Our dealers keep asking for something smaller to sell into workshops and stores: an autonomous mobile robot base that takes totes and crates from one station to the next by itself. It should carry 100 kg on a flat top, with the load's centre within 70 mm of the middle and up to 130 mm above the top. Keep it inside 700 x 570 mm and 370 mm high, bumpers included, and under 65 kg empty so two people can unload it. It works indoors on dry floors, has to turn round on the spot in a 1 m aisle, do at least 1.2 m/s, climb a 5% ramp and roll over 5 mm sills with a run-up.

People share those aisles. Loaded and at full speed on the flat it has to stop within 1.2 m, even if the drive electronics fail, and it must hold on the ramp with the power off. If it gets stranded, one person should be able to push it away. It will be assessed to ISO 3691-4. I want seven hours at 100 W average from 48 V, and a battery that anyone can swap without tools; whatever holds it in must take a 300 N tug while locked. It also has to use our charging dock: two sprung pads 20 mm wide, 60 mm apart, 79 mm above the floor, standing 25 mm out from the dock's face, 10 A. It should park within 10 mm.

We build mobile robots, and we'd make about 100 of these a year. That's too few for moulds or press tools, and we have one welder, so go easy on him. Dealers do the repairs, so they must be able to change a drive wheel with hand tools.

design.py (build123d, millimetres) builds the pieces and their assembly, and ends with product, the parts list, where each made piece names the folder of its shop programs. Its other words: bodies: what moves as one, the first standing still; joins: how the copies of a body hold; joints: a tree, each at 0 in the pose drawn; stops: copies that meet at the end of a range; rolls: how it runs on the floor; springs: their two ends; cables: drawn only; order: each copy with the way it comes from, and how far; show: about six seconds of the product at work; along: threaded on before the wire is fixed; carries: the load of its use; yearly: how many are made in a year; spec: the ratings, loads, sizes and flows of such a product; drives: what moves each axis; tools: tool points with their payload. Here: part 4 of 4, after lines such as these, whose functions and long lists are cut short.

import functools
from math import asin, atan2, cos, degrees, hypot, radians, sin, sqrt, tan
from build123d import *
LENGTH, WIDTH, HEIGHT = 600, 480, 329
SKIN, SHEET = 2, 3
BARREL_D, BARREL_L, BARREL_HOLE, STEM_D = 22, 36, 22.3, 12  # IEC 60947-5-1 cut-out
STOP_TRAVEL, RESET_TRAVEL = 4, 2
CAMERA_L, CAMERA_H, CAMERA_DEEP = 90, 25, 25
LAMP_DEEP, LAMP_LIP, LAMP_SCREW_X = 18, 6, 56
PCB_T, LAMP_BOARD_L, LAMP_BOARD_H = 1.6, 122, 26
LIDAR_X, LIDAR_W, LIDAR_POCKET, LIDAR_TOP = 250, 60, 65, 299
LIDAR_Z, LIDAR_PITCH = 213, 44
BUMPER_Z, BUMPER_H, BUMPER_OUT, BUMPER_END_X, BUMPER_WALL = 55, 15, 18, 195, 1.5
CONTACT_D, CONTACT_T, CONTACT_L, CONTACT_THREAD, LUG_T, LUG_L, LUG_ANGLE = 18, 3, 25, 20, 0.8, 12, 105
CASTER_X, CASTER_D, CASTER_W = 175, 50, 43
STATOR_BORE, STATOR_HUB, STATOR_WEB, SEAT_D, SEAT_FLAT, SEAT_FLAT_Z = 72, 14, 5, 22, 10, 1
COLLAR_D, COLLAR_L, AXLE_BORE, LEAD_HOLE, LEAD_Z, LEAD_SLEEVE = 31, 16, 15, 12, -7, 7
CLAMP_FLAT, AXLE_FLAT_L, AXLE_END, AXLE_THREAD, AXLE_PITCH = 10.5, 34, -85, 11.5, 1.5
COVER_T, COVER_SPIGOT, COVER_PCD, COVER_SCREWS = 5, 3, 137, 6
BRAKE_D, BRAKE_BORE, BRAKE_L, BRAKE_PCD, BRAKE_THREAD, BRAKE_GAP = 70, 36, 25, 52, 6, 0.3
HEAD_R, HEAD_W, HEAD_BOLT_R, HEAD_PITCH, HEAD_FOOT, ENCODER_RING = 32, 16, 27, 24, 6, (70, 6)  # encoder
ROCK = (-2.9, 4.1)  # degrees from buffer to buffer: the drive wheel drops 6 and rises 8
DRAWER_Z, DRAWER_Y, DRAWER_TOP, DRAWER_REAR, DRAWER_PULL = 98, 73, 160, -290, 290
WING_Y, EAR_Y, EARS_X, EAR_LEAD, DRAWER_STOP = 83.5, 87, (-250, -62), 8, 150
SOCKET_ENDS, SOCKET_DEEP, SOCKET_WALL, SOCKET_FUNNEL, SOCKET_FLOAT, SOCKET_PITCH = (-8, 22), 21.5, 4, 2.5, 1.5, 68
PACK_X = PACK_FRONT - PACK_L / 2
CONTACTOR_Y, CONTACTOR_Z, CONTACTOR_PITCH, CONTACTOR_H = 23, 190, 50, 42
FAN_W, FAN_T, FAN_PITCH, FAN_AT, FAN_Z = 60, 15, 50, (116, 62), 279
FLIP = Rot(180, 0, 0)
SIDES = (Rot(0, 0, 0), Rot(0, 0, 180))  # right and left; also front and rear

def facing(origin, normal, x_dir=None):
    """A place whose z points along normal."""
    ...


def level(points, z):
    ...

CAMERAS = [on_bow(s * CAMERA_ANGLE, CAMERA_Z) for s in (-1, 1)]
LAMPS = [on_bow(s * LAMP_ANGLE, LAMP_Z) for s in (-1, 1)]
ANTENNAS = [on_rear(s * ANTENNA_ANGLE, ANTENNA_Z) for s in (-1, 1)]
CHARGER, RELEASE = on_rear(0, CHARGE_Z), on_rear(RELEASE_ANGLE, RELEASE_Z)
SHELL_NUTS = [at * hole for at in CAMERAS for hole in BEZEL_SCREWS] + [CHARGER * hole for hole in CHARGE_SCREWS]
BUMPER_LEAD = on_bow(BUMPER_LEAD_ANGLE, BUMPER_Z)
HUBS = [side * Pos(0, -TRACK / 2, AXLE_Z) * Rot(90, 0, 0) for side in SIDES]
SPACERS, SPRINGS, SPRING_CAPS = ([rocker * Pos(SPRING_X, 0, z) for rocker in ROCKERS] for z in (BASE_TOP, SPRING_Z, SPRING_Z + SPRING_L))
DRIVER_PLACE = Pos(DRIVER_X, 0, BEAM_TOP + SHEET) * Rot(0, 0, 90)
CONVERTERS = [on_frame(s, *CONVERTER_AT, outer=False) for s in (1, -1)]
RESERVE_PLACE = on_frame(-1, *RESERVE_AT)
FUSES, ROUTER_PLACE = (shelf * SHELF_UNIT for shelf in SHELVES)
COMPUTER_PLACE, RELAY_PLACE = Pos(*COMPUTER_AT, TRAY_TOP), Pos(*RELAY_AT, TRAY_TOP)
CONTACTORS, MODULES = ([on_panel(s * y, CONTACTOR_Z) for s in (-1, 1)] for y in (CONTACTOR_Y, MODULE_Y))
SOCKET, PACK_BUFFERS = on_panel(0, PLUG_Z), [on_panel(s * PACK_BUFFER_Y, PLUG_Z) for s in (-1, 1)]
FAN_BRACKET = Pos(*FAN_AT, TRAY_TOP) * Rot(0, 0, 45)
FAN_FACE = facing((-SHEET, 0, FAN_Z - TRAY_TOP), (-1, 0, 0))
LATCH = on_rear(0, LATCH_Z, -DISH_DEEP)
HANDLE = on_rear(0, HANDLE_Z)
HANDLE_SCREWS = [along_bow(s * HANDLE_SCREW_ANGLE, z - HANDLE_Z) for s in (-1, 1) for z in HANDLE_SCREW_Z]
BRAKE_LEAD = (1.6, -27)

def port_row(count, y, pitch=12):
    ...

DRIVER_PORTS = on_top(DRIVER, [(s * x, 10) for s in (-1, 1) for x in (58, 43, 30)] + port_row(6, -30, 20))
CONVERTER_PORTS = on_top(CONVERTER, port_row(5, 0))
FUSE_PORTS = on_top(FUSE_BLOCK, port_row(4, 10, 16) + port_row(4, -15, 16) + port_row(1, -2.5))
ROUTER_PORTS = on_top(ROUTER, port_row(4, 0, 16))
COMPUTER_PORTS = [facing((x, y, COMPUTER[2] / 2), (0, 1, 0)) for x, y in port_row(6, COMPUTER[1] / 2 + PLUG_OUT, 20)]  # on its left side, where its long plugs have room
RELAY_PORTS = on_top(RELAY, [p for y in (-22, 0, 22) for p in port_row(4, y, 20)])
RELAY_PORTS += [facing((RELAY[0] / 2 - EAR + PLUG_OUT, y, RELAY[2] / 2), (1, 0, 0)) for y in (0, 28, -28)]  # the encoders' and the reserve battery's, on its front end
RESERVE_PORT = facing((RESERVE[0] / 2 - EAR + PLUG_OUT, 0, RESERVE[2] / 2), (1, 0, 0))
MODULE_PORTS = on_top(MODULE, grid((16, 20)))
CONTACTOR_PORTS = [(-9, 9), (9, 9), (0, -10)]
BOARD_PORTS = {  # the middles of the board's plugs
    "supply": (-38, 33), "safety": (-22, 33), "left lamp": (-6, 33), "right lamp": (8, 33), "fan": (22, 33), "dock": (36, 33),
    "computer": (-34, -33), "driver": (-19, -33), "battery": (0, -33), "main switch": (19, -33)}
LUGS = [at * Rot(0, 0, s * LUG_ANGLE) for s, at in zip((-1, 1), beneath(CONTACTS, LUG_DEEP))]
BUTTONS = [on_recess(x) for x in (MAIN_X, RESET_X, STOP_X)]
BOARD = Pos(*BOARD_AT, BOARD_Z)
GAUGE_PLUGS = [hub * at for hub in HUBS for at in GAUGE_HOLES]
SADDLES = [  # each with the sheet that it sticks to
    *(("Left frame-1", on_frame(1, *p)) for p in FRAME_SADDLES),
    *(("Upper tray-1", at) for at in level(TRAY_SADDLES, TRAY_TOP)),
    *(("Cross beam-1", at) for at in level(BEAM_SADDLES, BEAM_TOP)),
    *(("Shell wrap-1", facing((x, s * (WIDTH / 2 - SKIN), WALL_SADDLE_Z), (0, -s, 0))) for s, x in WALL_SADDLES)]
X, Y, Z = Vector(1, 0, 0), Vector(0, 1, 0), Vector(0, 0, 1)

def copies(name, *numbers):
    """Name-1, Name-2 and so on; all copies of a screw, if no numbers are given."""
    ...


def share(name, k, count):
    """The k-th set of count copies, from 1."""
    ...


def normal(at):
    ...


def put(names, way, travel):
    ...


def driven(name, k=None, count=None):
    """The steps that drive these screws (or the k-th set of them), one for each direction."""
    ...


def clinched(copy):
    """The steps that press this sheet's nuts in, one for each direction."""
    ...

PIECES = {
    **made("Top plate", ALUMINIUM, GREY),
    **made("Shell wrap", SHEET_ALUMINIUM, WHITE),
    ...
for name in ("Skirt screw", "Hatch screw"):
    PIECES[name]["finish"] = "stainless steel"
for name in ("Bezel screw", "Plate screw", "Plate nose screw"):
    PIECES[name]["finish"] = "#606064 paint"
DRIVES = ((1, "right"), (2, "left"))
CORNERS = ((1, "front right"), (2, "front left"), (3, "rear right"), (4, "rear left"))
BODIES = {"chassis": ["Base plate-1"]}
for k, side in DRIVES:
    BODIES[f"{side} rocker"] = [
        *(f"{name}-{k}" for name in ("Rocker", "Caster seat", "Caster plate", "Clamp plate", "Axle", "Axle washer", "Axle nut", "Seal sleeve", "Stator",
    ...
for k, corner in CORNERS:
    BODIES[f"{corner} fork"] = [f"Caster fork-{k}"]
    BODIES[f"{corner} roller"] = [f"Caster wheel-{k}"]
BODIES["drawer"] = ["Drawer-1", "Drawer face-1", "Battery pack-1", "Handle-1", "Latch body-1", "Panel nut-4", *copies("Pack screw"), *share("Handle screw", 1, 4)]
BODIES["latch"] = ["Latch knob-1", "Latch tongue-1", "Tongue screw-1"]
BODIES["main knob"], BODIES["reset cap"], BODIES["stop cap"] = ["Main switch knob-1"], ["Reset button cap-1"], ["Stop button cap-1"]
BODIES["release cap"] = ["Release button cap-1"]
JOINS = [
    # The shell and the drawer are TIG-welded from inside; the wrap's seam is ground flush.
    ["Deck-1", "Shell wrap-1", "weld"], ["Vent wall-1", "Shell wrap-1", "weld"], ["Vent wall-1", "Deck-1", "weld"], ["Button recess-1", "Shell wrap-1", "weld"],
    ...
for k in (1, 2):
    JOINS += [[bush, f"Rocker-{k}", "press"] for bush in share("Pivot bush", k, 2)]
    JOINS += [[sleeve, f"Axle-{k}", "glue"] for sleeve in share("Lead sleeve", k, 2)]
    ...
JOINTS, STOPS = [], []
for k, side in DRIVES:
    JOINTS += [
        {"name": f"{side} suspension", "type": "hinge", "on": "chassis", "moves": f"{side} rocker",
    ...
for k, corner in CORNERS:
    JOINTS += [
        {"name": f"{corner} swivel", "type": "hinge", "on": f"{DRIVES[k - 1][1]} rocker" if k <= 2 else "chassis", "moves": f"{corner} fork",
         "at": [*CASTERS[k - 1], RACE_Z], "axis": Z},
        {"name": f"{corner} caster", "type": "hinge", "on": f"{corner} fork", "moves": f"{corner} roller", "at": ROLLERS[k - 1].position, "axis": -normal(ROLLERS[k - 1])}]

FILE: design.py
JOINTS += [
    {"name": "battery drawer", "type": "slide", "on": "chassis", "moves": "drawer", "at": [PACK_X, 0, DRAWER_TOP], "axis": -X, "range": [0, DRAWER_PULL],
     "comes_out": True, "after": {"battery latch": 90}},
    {"name": "battery latch", "type": "hinge", "on": "drawer", "moves": "latch", "at": LATCH.position, "axis": X, "range": [0, 90],
     "holds_by": ["Latch knob-1", "Latch body-1"]},
    {"name": "main switch", "type": "slide", "on": "chassis", "moves": "main knob", "at": BUTTONS[0].position, "axis": Y, "range": [0, STOP_TRAVEL],
     "holds_by": ["Main switch knob-1", "Main switch body-1"]},
    {"name": "reset button", "type": "slide", "on": "chassis", "moves": "reset cap", "at": BUTTONS[1].position, "axis": Y, "range": [0, RESET_TRAVEL]},
    {"name": "stop button", "type": "slide", "on": "chassis", "moves": "stop cap", "at": BUTTONS[2].position, "axis": Y, "range": [0, STOP_TRAVEL],
     "holds_by": ["Stop button cap-1", "Stop button body-1"]},
    {"name": "brake release", "type": "slide", "on": "chassis", "moves": "release cap", "at": RELEASE.position, "axis": -normal(RELEASE), "range": [0, RESET_TRAVEL]},
]
STOPS += [{"joint": "battery drawer", "at": 0, "between": ["Battery pack-1", "Buffer-3"]}]


def caster(k):
    return put([f"Caster {part}-{k}" for part in ("plate", "fork", "wheel")], -Z, 90)


def drive_module(k, side):
    """Each bearing is pressed in by its outer ring. The cover goes on the axle first, and centres the hub as it comes over the stator.
    The cap goes on last: the brake's gap is gauged, the shim is changed to suit, and then the plugs go in."""
    out, one = normal(HUBS[k - 1]), lambda *names: [f"{name}-{k}" for name in names]
    return [
        {"group": f"{side} hub", "steps": [{"put": one("Hub")}, put(one("Tyre"), -out, 60), put(one("Magnet ring"), -out, 50)]},
        {"group": f"{side} cap", "steps": [
            {"put": one("Brake cap")}, put(one("Hub bearing outer ring", "Hub bearing inner ring"), -out, 25),
            put(one("Brake armature", "Brake spring"), -out, 20), *driven("Armature screw", k, 3)]},
        {"group": f"{side} cover", "steps": [
            {"put": one("Hub cover")}, put(one("Cover bearing outer ring", "Cover bearing inner ring"), out, 25), put(one("Circlip"), out, 10),
            put(one("Shaft seal"), -out, 15), put(one("Encoder ring"), out, 20)]},
        {"group": f"{side} motor", "steps": [
            {"put": one("Axle")}, put(f"Lead sleeve-{2 * k - 1}", -Z, 15), put(f"Lead sleeve-{2 * k}", Z, 15),
            put(one("Stator"), out, 70), put(one("Brake magnet"), out, 50), *driven("Brake screw", k, 4),
            put(one("Encoder head"), -out, 95), *driven("Encoder screw", k, 2),
            put(f"@{side} cover", -out, 85), put(one("Seal sleeve"), -out, 65), put(f"@{side} hub", out, 80), *driven("Cover screw", k, COVER_SCREWS),
            put(one("Brake shim"), out, 20), put(f"@{side} cap", out, 25), *driven("Cap screw", k, 6),
            *each_from(share("Gauge plug", k, 3), GAUGE_PLUGS[3 * (k - 1):], 1, 12)]},
        {"group": f"{side} rocker", "steps": [
            {"put": one("Rocker")}, put(f"Pivot bush-{2 * k - 1}", -Y, 20), put(f"Pivot bush-{2 * k}", Y, 20),
            put(one("Caster seat"), -Z, 20), *driven("Arm bolt", k, 4), caster(k), *driven("Front caster bolt", k, 4)]},
    ]


def on_shaft(k, side):
    out = normal(HUBS[k - 1])
    return [
        put(f"Pivot block-{k}", out, 80), put(f"@{side} rocker", out, 50), put(f"End washer-{k}", out, 20), *driven("Pivot end screw", k, 1), put(f"Set screw-{k}", Z, 10),
        put(f"@{side} motor", out, 60), put(f"Axle washer-{k}", -out, 20), put(f"Axle nut-{k}", -out, 20), put(f"Clamp plate-{k}", -Z, 40), *driven("Clamp screw", k, 4)]


def fitted_frame(k, side, unit):
    out = Y * (2 * k - 3)
    return [
        {"group": f"{side} shelf", "steps": [*clinched(f"Unit shelf-{k}"), put(unit, Z, 40), *driven("Shelf unit screw", k, 4)]},
        {"group": f"{side} frame", "steps": [
            *clinched(f"{side.capitalize()} frame-1"), put(f"Drawer guide-{k}", -out, 40), *driven("Guide screw", k, 3), put(f"Cable bushing-{k}", out, 20),
            put(f"@{side} shelf", out, 40), *driven("Shelf bolt", k, 2)]}]


def saddles_on(sheet):
    return [put(f"Cable saddle-{k}", normal(at), 20) for k, (owner, at) in enumerate(SADDLES, 1) if owner == sheet]


def each_from(names, places, sign, travel):
    return [put(name, normal(at) * sign, travel) for name, at in zip(names, places)]


ORDER = [
    *drive_module(*DRIVES[0]), *drive_module(*DRIVES[1]),
    {"group": "running gear", "steps": [{"put": ["Pivot shaft-1"]}, *on_shaft(*DRIVES[0]), *on_shaft(*DRIVES[1])]},
    {"group": "front beam", "steps": [{"put": ["Front beam-1"]}, put(share("Frame nut", 1, 4), -Z, 10), put("Nose post-1", Z, 20), *driven("Nose bolt")]},
    {"group": "rear beam", "steps": [
        {"put": ["Cross beam-1"]}, put(share("Caster nut", 1, 8), Z, 10), put(share("Frame nut", 2, 4), -Z, 10), caster(3), caster(4), *driven("Caster bolt"),
        *saddles_on("Cross beam-1")]},
    *fitted_frame(1, "right", "Fuse block-1"), *fitted_frame(2, "left", "Router-1"),
    {"group": "lidar", "steps": [
        *clinched("Lidar bracket-1"), put([f"Lidar {part}-1" for part in ("housing", "lid", "window", "status light", "cap")] + share("Lidar lid screw", 1, 4), Z, 30),
        *driven("Lidar screw")]},
    {"group": "inner frame", "steps": [
        *clinched("Power panel-1"), put(copies("Buffer", 3, 4), -X, 20), put(["Battery socket-1", "Socket frame-1"], X, 50), *driven("Socket screw"),
        put([*copies("Contactor", 1, 2), "Charge module-1", "Precharge module-1"], X, 50), *driven("Panel unit screw"),
        put("@right frame", -Y, 60), put("@left frame", Y, 60), *driven("Panel bolt"), *saddles_on("Left frame-1"),
        put("Reserve battery-1", -Y, 40), *driven("Frame unit screw", 3, 4)]},
    {"group": "fan", "steps": [*clinched("Fan bracket-1")]},
    {"group": "tray", "steps": [
        *clinched("Upper tray-1"), put(share("Standoff", 1, 4), -Z, 20), put(copies("Cable bushing", 3, 4), Z, 15),
        put(["Computer-1", "Safety relay-1"], Z, 30), put("@fan", Z, 30), *driven("Tray unit screw"),
        *(put(name, normal(FAN_BRACKET * FAN_FACE), 40) for name in ("Fan-1", "Fan guard-1")), *driven("Fan screw"),
        put("Control board-1", Z, 30), *driven("Board screw"),
        put(share("Load post", 1, 4), Z, 30), *driven("Post bolt"), *saddles_on("Upper tray-1")]},
    {"group": "deck", "steps": [{"put": ["Deck-1"]}, put(copies("Hatch ledge", 1, 2), -Z, 20)]},
    *({"group": f"lamp {k}", "steps": [
        {"put": [f"Lamp housing-{k}"]}, put(f"Lamp board-{k}", -normal(at), 20), put(share("Lamp screw", k, 2), -normal(at), 12)]} for k, at in enumerate(LAMPS, 1)),
    *({"group": f"camera {k}", "steps": [
        {"put": [f"Camera bezel-{k}"]}, put([f"Camera case-{k}", f"Camera glass-{k}"], normal(at), 40), *driven("Camera screw", k, 2)]} for k, at in enumerate(CAMERAS, 1)),
    {"group": "charger", "steps": [
        {"put": ["Charging block-1"]}, put(copies("Charging contact", 1, 2), -X, 35), put(copies("Contact washer", 1, 2), X, 20), put(copies("Contact nut", 1, 2), X, 20)]},
    {"group": "shell", "steps": [
        {"put": ["Shell wrap-1"]}, put("Skirt stiffener-1", Y, 30), put("Skirt stiffener-2", -Y, 30),
        put("Button recess-1", Y, 30), put("@deck", Z, 90), put("Vent wall-1", Z, 80),
        *each_from(share("Shell nut", 1, len(SHELL_NUTS)), SHELL_NUTS, -1, 10),
        put("Bumper rail-1", X, 120), put("Bumper rail-2", -X, 120), *driven("Rail screw"), put("Safety edge-1", X, 130), put("Safety edge-2", -X, 130),
        *each_from(["@lamp 1", "@lamp 2"], LAMPS, -1, 30), *each_from(copies("Lamp lens", 1, 2), LAMPS, 1, 20),
        put(["Main switch body-1", "Main switch knob-1"], -Y, 70), put(["Reset button body-1", "Reset button cap-1"], -Y, 70),
        put(["Stop button body-1", "Stop button cap-1"], -Y, 70), put(copies("Panel nut", 1, 2, 3), Y, 40),
        put(["Release button body-1", "Release button cap-1"], normal(RELEASE), 50), put("Panel nut-5", -normal(RELEASE), 40), *saddles_on("Shell wrap-1"),
        *each_from(copies("Antenna", 1, 2), ANTENNAS, 1, 25), *each_from(copies("Antenna nut", 1, 2), ANTENNAS, -1, 20)]},
    {"group": "battery", "steps": [
        {"put": ["Drawer-1"]}, put("Drawer face-1", -X, 20), put("Handle-1", X, 60),
        *each_from(share("Handle screw", 1, 4), [HANDLE * at for at in HANDLE_SCREWS], 1, 15),
        put(["Latch body-1", "Latch knob-1"], -X, 50), put("Panel nut-4", X, 40), put("Latch tongue-1", X, 10), *driven("Tongue screw"),
        put("Battery pack-1", X, 260), *driven("Pack screw")]},

    {"put": ["Base plate-1"]}, put("Antistatic strap-1", -Z, 50), *driven("Strap screw"),
    put(copies("Dowel", 1, 2), Z, 15), put(copies("Buffer", 1, 2) + copies("Arm buffer", 1, 2) + copies("Spring spacer", 1, 2), Z, 15),
    put("@front beam", Z, 80), put("@rear beam", Z, 80), *driven("Beam bolt"), put("@running gear", Z, 260), *driven("Block bolt"),
    put(copies("Rocker spring", 1, 2), Z, 60), put(copies("Spring cap", 1, 2), Z, 20), *driven("Spring screw"),
    put("@inner frame", Z, 260), *driven("Frame bolt"), put("Motor driver-1", Z, 200), *driven("Driver screw"),
    {"put": ["Converter 24 V-1"], "path": [-10 * Y, 110 * Z]}, *driven("Frame unit screw", 1, 4),
    {"put": ["Converter 12 V-1"], "path": [10 * Y, 110 * Z]}, *driven("Frame unit screw", 2, 4),
    put("@lidar", Z, 80), *driven("Bracket bolt"), put(copies("Edge trim", 1, 2), Z, 20),
    put("@tray", Z, 110), *driven("Tray bolt"),
    put("@shell", Z, 320), *driven("Skirt screw"),
    *each_from(["@camera 1", "@camera 2"], CAMERAS, 1, 50), *driven("Bezel screw"), put("@charger", -X, 40), *driven("Charging block screw"),
    put(copies("Ring lug", 1, 2), X, 15), put(copies("Contact nut", 3, 4), X, 15),
    put("@battery", -X, DRAWER_PULL), put("Latch keeper-1", Z, 130), *driven("Keeper screw"),
    put(["Right hatch-1", "Left hatch-1"], Z, 20), *driven("Hatch screw"),
    put("Load frame-1", Z, 30), *driven("Load frame screw"), put("Top plate-1", Z, 30), *driven("Plate screw"), *driven("Plate nose screw"),
]

# ---------------------------------------------------------------- cables, all of them


def sockets(at, ports):
    return [at * port for port in ports]


def rear_of(at, depth, x=0, y=0):
    return at * Pos(x, y, -depth) * FLIP


def rounded(d, points):
    """Points and directions along straight runs through these corners, bent at 3.3 diameters."""
    points = [Vector(p) for p in points]
    ways = [(b - a).normalized() for a, b in zip(points, points[1:])]
    through = [(points[0], ways[0])]
    for corner, a, b in zip(points[1:], ways, ways[1:]):
        back = 3.3 * d * tan(radians(a.get_angle(b)) / 2)
        through += [(corner - a * back, a), (corner + b * back, b)]
    return through + [(points[-1], ways[-1])]


def corners_of(start, end, legs):
    """A run leaves its terminal along that terminal's z. Each leg runs along an axis, as far as a coordinate or else to the other terminal's; a last one enters that terminal."""
    points = [start.position]
    for k, leg in enumerate(legs):
        axis, to = leg if isinstance(leg, tuple) else (leg, end.position.dot(leg))
        way = axis if k else normal(start)
        points.append(points[-1] + way * ((to - points[-1].dot(axis)) / way.dot(axis)))
    return [*points, end.position]


def cable(kind, start, end, *legs):
    d, finish = kind
    return {"d": d, "finish": finish, "through": [["chassis", p, way] for p, way in rounded(d, corners_of(start, end, legs))]}


def motor_lead(k, kind, inside, end, *legs):
    """From its corners inside the hub through the axle, and then in a free loop that takes the rocker's travel."""
    (d, finish), hub = kind, HUBS[k - 1]
    mouth, fixed = hub * Pos(*inside[-1][:2], AXLE_END) * FLIP, 2 * len(inside) - 1
    through = rounded(d, [(hub * Pos(*p)).position for p in inside] + corners_of(mouth, end, legs)[1:])
    carried = [*through[:fixed], (mouth.position, normal(mouth))]
    return {"d": d, "finish": finish, "through": [[f"{DRIVES[k - 1][1]} rocker", *p] for p in carried] + [["chassis", *p] for p in through[fixed:]]}


def driver_leads(k):
    """The encoder's first lead enters the axle from above, phases and brake from below."""
    encoder, phases, brake = TO_DRIVER[3 * (k - 1):3 * k]
    x, windings, near, far = BRAKE_LEAD[0], -STATOR_BORE / 2, LEAD_Z + 3, LEAD_Z
    for kind, socket, aside, inside in (  # kind, socket, place in it, and corners
        (ENCODER_LEAD, encoder, 0, from_sensor(-1)),
        (PHASE, phases, 3, [(-x, windings, near), (-x, -1, near)]),
        (PHASE, phases, 0, [(12, windings + 2, near), (x, -15, near), (x, -1, near)]),
        (PHASE, phases, -3, [(-x, windings, far), (-x, -4, far)]),
        (BRAKE_PAIR, brake, 0, [(*BRAKE_LEAD, STATOR_WEB), (*BRAKE_LEAD, far), (x, -4, far)]),
    ):
        yield motor_lead(k, kind, inside, Pos(normal(HUBS[k - 1]) * aside) * socket, Y, (Z, socket.position.Z + 28), X)


def from_sensor(side):
    """The corners of the lead from one of the encoder head's two sensors."""
    return [(side * 2.2, y, LEAD_Z + 2.5) for y in (HEAD_BOLT_R - 4, 2.8)]


PHASE, ENCODER_LEAD, BRAKE_PAIR = ((d, "black rubber") for d in (2.6, 4.5, 3))  # one core of 1.5 mm2 with high-temperature insulation; 8 x 0.14 mm2, screened; 2 x 0.25 mm2
PLUS, MINUS, THIN, PAIR = (4, "red rubber"), (4, "black rubber"), (2.5, "red rubber"), (3.5, "grey rubber")  # 4 mm2; 4 mm2; 1 mm2; 2 x 0.75 mm2
SAFETY, MULTICORE = (3.5, "yellow rubber"), (4.5, "yellow rubber")  # 4 x 0.25 mm2; 8 x 0.14 mm2
SINE, PACK_LEAD, THIN_MINUS = (4, "yellow rubber"), (4, "grey rubber"), (2.5, "black rubber")  # 6 x 0.14 mm2, screened; 7 x 0.14 mm2; 1 mm2
SIGNAL, DATA, COAX = (3, "grey rubber"), (4, "blue rubber"), (2.5, "black rubber")

TO_DRIVER = sockets(DRIVER_PLACE, DRIVER_PORTS)
TO_24V, TO_12V = (sockets(at, CONVERTER_PORTS) for at in CONVERTERS)
TO_FUSES, TO_ROUTER = sockets(FUSES, FUSE_PORTS), sockets(ROUTER_PLACE, ROUTER_PORTS)

TO_COMPUTER, TO_RELAY = sockets(COMPUTER_PLACE, COMPUTER_PORTS), sockets(RELAY_PLACE, RELAY_PORTS)
TO_K1, TO_K2 = (sockets(at, level(CONTACTOR_PORTS, CONTACTOR_H)) for at in CONTACTORS)
ACROSS_K2 = [stud * facing((0, 4, -3), (0, 1, 0)) for stud in TO_K2[:2]]
TO_CHARGE, TO_PRECHARGE = (sockets(at, MODULE_PORTS) for at in MODULES)
TO_RESERVE = RESERVE_PLACE * RESERVE_PORT
TO_PACK = sockets(SOCKET, level(port_row(3, 0, 14), SOCKET_ENDS[1]))
TO_BOARD = {name: BOARD * Pos(*p, PCB_T) for name, p in BOARD_PORTS.items()}
TO_MAIN, TO_RESET, TO_STOP, TO_RELEASE = (rear_of(at, BARREL_L) for at in [*BUTTONS, RELEASE])
TO_EDGES = [rear_of(end * BUMPER_LEAD, -SHEET) for end in SIDES]
TO_CONTACTS = [at * facing((0, LUG_L, 2.7), (0, 1, 0)) for at in LUGS]
TO_LAMPS = [rear_of(at, LAMP_DEEP + PCB_T) for at in LAMPS]
TO_CAMERAS = [rear_of(at, CAMERA_DEEP) for at in CAMERAS]
TO_ANTENNAS = [rear_of(at, 12) for at in ANTENNAS]
TO_LIDAR = [facing((LIDAR_X - LIDAR_W / 2, y, LIDAR_Z + 12), (-1, 0, 0)) for y in (-20, 0, 20)]
TO_FAN = FAN_BRACKET * FAN_FACE * Pos(FAN_W / 2 - 2, 15, FAN_T)

# Rails
#   48 V, 30 A: pack, socket, main fuse, fuse block; the minus bar returns to the socket. The pack's own switch makes and breaks this rail.
#   48 V charging, 10 A: rear contacts, charge module, fuse block. Its diode keeps the contacts dead, and its relay, which the dock feeds, is open at rest;
#     its dock output tells the board when the contacts have met. With the main switch on, a dock feeds even a flat pack.
#   The main switch cuts both sources, by two loops of a few mA through the control board. One pole closes the pack's enable line. The other, in series
#     with a link in the pack's plug, closes the charge module's: switched off, or with the drawer drawn, the rail and the socket are dead on the dock too.
#   48 V drives, 25 A: fuse block, contactors K1 and K2 in series, driver (15 A rated and 30 A peak an axis; a motor takes 7 A rated, 17 A peak).
#     K1 closes first, and the precharge module fills the driver's link past K2 with 2.5 A at most; at 90 % it lets K2's coil draw.
#   24 V, 4 A: converter to control board, safety relay, lidar and the driver's logic; the brakes' 1 A comes through the safety relay, as does the reserve battery's charge.
#   12 V, 8 A: converter to computer and router.
#   5 V: the computer's USB feeds the cameras, the driver feeds each encoder's first sensor, and the safety relay feeds its second.
# Drives: each motor's three phases, brake and first sensor reach the driver through its axle; the second sensor's lead runs beside them to the safety relay.
# Safe speed: the relay takes each wheel's speed and direction from the second sensor, whose sine and cosine show a frozen or broken signal even at rest,
#   and compares them with the driver's copy of the first. A difference, or a speed above the limit, counts as a failed ramp.
# Stop circuit: the lidar's two safe outputs, the stop button (two channels), both safety edges and the reset button go to the safety relay.
#   On a field or the stop button it orders the driver's quick stop, of 1 m/s2, and watches that ramp on both wheels. As soon as a wheel is 0.1 m/s
#   above it, or at standstill, it takes the torque off and drops K1, K2 and the brakes' supply, so that they close. On an edge it does so at once.
#   Loaded, the robot stops from 1.3 m/s in 0.98 m. If the driver fails, the brakes hold after 0.29 s (lidar 0.08, relay 0.02, ramp 0.12 + 0.02, brake 0.05),
#   and give 1.2 m/s2: 1.08 m in all, or 1.4 m at 0.8 m/s2, down a slope of 5 %.
#   The relay chooses the lidar's field by safe speed and direction; each is that longest stop and 0.2 m more, ahead of the bumper:
#     1.6 m up to 1.3 m/s, 1 m up to 0.9, 0.6 m up to 0.6, 0.35 m up to 0.3; one for each way of curve; 0.1 m round the swept circle for a turn on the spot.
#     Backward, and for the last stretch to a dock or load station, the field is muted and the limit is 0.08 m/s: the stop takes 8 mm of an edge's 9.5.
#     In a turn on the spot each wheel's limit is 0.04 m/s, which keeps the bumper corners to 0.08.
#   At standstill the smallest field holds, so the robot can back or turn away, and it starts by itself 2 s after its field has cleared.
#   The stop button, an edge or a failed ramp wants the reset button. K1 and K2 close only if both mirror contacts have closed. The board reads the state.
#   While the release button is held, it puts the reserve battery's 24 V on both brakes past relay and driver, and keeps K1 and K2 open: the robot can be pushed, with a flat pack too.
# Control board: lamps and fan on low-side switches; CAN to driver and pack; RS-232 to the computer.
# Computer: lidar and router on Ethernet, cameras on USB 3. The router feeds both antennas.
# The shell's leads run outside the frames and unplug on the tray, or under a hatch, so that the shell lifts off with them.
# Red and black leads and the phases are single cores: each other cable holds all the cores of its unit, and its plugs aren't drawn
CABLES = [
    *driver_leads(1), *driver_leads(2),
    # 48 V
    cable(PLUS, TO_PACK[0], TO_FUSES[0], (X, 55), (Z, 180), Y, (Z, 210), X),  # pack to main fuse
    cable(MINUS, TO_PACK[2], TO_FUSES[4], (X, 90), (Z, 180), (Y, -100), (Z, 210), X, Y),  # pack to minus bar
    cable(PLUS, TO_FUSES[1], TO_K1[0], (Z, 245), (X, 125), Y, Z),  # drive fuse to K1
    cable(PLUS, TO_K1[1], TO_K2[0], (X, 50), Y),  # K1 to K2
    cable(PLUS, TO_K2[1], TO_DRIVER[11], (X, 50), (Y, 80), (Z, 150), X, Y),  # driver's plus
    cable(MINUS, TO_DRIVER[6], TO_FUSES[5], (Z, 190), (X, 85), (Y, -100), (Z, 220), (X, 115), Y, X),  # driver's minus
    cable(THIN, ACROSS_K2[0], TO_PRECHARGE[3], (Z, 225), (X, 45), Y, Z),  # precharge, in
    cable(THIN, ACROSS_K2[1], TO_PRECHARGE[1], (Z, 220), (X, 45), Y, Z),  # precharge, out
    cable(PLUS, TO_CONTACTS[1], TO_CHARGE[0], (Z, 86), (X, 0), (Z, 120), (X, 40), Y, Z),  # charging plus
    cable(PLUS, TO_CHARGE[1], TO_FUSES[2], (X, 40), (Y, -40), X, (Z, 245), Y),  # charge module to its fuse
    cable(MINUS, TO_CONTACTS[0], TO_FUSES[6], (Z, 86), (X, 30), (Y, -50), (Z, 190), (X, 80), Y, (Z, 225), X),  # charging minus
    cable(THIN_MINUS, TO_CHARGE[2], TO_FUSES[8], (X, 50), (Z, 225), X, Y),  # charge module's own minus
    # 24 V and 12 V
    cable(PAIR, TO_FUSES[3], TO_24V[0], (Z, 240), (Y, 35), (X, 150), (Z, 215), X, Z),  # 24 V converter's feed
    cable(PAIR, TO_FUSES[7], TO_12V[4], (Z, 245), (Y, -25), X, Z),  # 12 V converter's feed
    cable(PAIR, TO_24V[1], TO_DRIVER[10], Y, (X, 90), (Z, 145), X),  # driver's logic
    cable(PAIR, TO_24V[2], TO_BOARD["supply"], (Y, 15), (X, 170), (Z, 275), X, Y),
    cable(PAIR, TO_24V[3], TO_RELAY[6], (Y, 20), (Z, 245), (X, 70), (Y, -30), (X, -50), (Z, 295), X, Y),
    cable(PAIR, TO_24V[4], TO_LIDAR[2], Y, Z),
    cable(PAIR, TO_12V[2], TO_COMPUTER[5], (Y, -5), (X, 85), Y, (Z, 215), X, (Y, 150), Z),
    cable(PAIR, TO_12V[0], TO_ROUTER[0], (Y, -10), (Z, 245), X, Y),
    # Stop circuit
    cable(SAFETY, TO_RELAY[7], TO_K1[2], (Z, 285), (X, -50), (Z, 240), (X, 50), Z, Y),  # K1's coil and mirror contact
    cable(SAFETY, TO_RELAY[9], TO_PRECHARGE[2], (Z, 285), (Y, -15), (X, 55), (Y, -40), (Z, 205), Y, Z),  # K2's coil and mirror contact, by way of the precharge module
    cable(SAFETY, TO_PRECHARGE[0], TO_K2[2], (X, 50), Y),
    cable(MULTICORE, TO_RELAY[10], TO_DRIVER[9], (Z, 295), (X, 40), (Z, 245), (X, 85), Y, (X, 150), (Z, 140), X),  # quick stop, safe torque off, and the brakes' supply and release
    cable(MULTICORE, TO_RELAY[11], TO_DRIVER[8], (Z, 290), (X, 0), (Z, 245), (X, 35), (Z, 190), Y, X),  # the driver's copies of the first sensors, to compare
    motor_lead(1, SINE, from_sensor(1), TO_RELAY[12], (Y, -79), (Z, 145), (X, 60), (Z, 175), (Y, -45), (Z, 280), (X, -60), Y, Z),  # right wheel's second sensor
    motor_lead(2, SINE, from_sensor(1), TO_RELAY[13], (Y, 80), (Z, 135), (X, 40), (Z, 210), Y, Z),  # left wheel's second sensor
    cable(MULTICORE, TO_LIDAR[1], TO_RELAY[8], (X, 200), (Z, 255), (X, 170), Y, (X, 50), (Z, 300), X),  # protective field, two channels, and the choice of field set
    cable(SAFETY, TO_STOP, TO_RELAY[2], (Y, -130), (Z, 310), X, (Z, 285), Y),  # two channels
    cable(SAFETY, TO_RESET, TO_RELAY[1], Y, (Z, 310), X),
    cable(MULTICORE, TO_RELEASE, TO_RELAY[4], (X, -232), (Z, 310), (Y, -105), X, Y),
    cable(SAFETY, TO_RESERVE, TO_RELAY[14], (X, -20), (Y, -155), Z, Y),  # reserve battery's charge, and its supply to the release button
    cable(SIGNAL, TO_EDGES[0], TO_RELAY[3], (X, 260), (Z, 242), (X, 215), (Y, -230), X, (Y, -150), (Z, 285), Y),
    cable(SIGNAL, TO_EDGES[1], TO_RELAY[0], (X, -269), (Z, 240), (X, -225), (Y, -120), X, (Z, 285), Y),
    cable(SIGNAL, TO_RELAY[5], TO_BOARD["safety"], (Z, 290), (Y, -15), X, Y),  # auxiliary contact
    # Control
    cable(SIGNAL, TO_MAIN, TO_BOARD["main switch"], Y, X),  # two poles: the pack's enable line and the charge module's
    cable(PACK_LEAD, TO_PACK[1], TO_BOARD["battery"], (X, 45), (Z, 215), (Y, -40), (Z, 265), X, Y),  # pack's CAN and enable line, and the link in its plug
    cable(SIGNAL, TO_CHARGE[3], TO_BOARD["dock"], (X, 40), (Z, 240), (X, 70), (Y, 35), (Z, 280), Y, X),  # dock output and enable loop
    cable(SIGNAL, TO_BOARD["driver"], TO_DRIVER[7], (Z, 275), (Y, -60), (Z, 240), (X, 45), (Z, 195), Y, X),  # CAN
    cable(SIGNAL, TO_BOARD["computer"], TO_COMPUTER[4], (Z, 275), (X, -75), Y, X, (Z, 295), (Y, 160), Z),  # RS-232
    cable(SIGNAL, TO_FAN, TO_BOARD["fan"], (X, 66), (Y, 35), (Z, 285), Y, X),
    cable(PAIR, TO_LAMPS[0], TO_BOARD["right lamp"], (X, 211), Z, (Y, -15), (X, 175), (Z, 275), (Y, 20), X, Y),
    cable(PAIR, TO_LAMPS[1], TO_BOARD["left lamp"], (X, 225), Z, X, (Z, 275), Y),
    # Data
    cable(DATA, TO_LIDAR[0], TO_COMPUTER[0], (X, 150), Z, (X, -75), (Y, 160), X),  # Ethernet
    cable(DATA, TO_CAMERAS[0], TO_COMPUTER[1], (X, 219), (X, 70), (Y, 65), (Z, 160), (Y, 99), (X, 100), (Z, 220), X, (Y, 160), Z),  # USB 3
    cable(DATA, TO_CAMERAS[1], TO_COMPUTER[2], (X, 219), (X, 90), (Z, 170), (Y, 99), (Z, 210), X, (Y, 160), Z),  # USB 3
    cable(DATA, TO_COMPUTER[3], TO_ROUTER[1], (Y, 160), (Z, 285), Y, (Z, 245), X),  # Ethernet
    cable(COAX, TO_ANTENNAS[0], TO_ROUTER[2], (X, -210), (Y, 228), (Z, 236), X, Y),
    cable(COAX, TO_ANTENNAS[1], TO_ROUTER[3], (X, -195), (Z, 300), (Y, 232), (Z, 240), X, Y),
]


def drive_to(distance, **more):
    """The casters trail, and roll as far as the robot does."""
    return {"roll": distance, **{f"{corner} swivel": 90 * (-1) ** k for k, corner in CORNERS},
            **{f"{corner} caster": round(degrees(2 * distance / CASTER_D)) for k, corner in CORNERS}, **more}


def rocked(angle):
    return {f"{side} suspension": angle for k, side in DRIVES}


def brakes(gap):
    return {f"{side} brake": gap for k, side in DRIVES}


product = {
    "name": "Autonomous mobile robot base, 100 kg",
    "yearly": 100,
    "pieces": PIECES,
    "bodies": BODIES,
    "joins": JOINS,
    "joints": JOINTS,
    "stops": STOPS,
    "springs": [{"copy": f"Rocker spring-{k}", "from": [f"{side} rocker", SPRINGS[k - 1].position], "to": ["chassis", SPRING_CAPS[k - 1].position]} for k, side in DRIVES],
    # Direct drive: 150 rpm gives 1.3 m/s.
    "drives": [{"joint": f"{side} drive", "by": [f"Stator-{k}", f"Magnet ring-{k}"], "rated": 8, "peak": 20, "speed": 900, "brake": True} for k, side in DRIVES],
    "rolls": {"along": X, "wheels": [[f"{side} drive", f"Tyre-{k}"] for k, side in DRIVES]},
    # The load's centre belongs within 80 of the plate's middle up to 150 above it, and within 40 up to 300 above it.
    # There the rear casters keep the floor in a stop on the brakes alone, of 1.33 m/s2 with the rolling resistance, and up to 1.5.
    "tools": [{"on": "Top plate-1", "at": [0, 0, HEIGHT], "payload_kg": 100}],
    "carries": [{"on": ["Top plate-1"], "newtons": 981}],
    "cables": CABLES,
    "order": ORDER,
    "show": [
        {"move": {"reset button": RESET_TRAVEL}, "seconds": 0.2},
        {"move": {"reset button": 0}, "seconds": 0.2},
        {"light": True, "seconds": 0.3},
        {"move": drive_to(80), "seconds": 0.6},
        {"move": drive_to(600), "seconds": 1.2},
        {"move": drive_to(700, **rocked(ROCK[0] / 6)), "seconds": 0.3},
        {"move": drive_to(875, **rocked(ROCK[1] / 5)), "seconds": 0.4},
        {"move": drive_to(1000, **rocked(0)), "seconds": 0.4},
        {"move": {"stop button": STOP_TRAVEL, **brakes(BRAKE_GAP)}, "seconds": 0.3},
        {"move": {"battery latch": 90}, "seconds": 0.4},
        {"move": {"battery drawer": DRAWER_STOP}, "seconds": 0.8},
        {"move": {"battery drawer": 0}, "seconds": 0.8},
        {"move": {"battery latch": 0}, "seconds": 0.3},
    ],
    "spec": {"size": [LENGTH + 2 * BUMPER_OUT, WIDTH + 2 * BUMPER_OUT, HEIGHT], "grams": 56000, "volts": 48, "watts": 100, "run_hours": 7,
             "loads": [{"joint": "right drive", "newton_metres": 20}, {"on": "Handle-1", "newtons": 300, "way": -X}]},
}
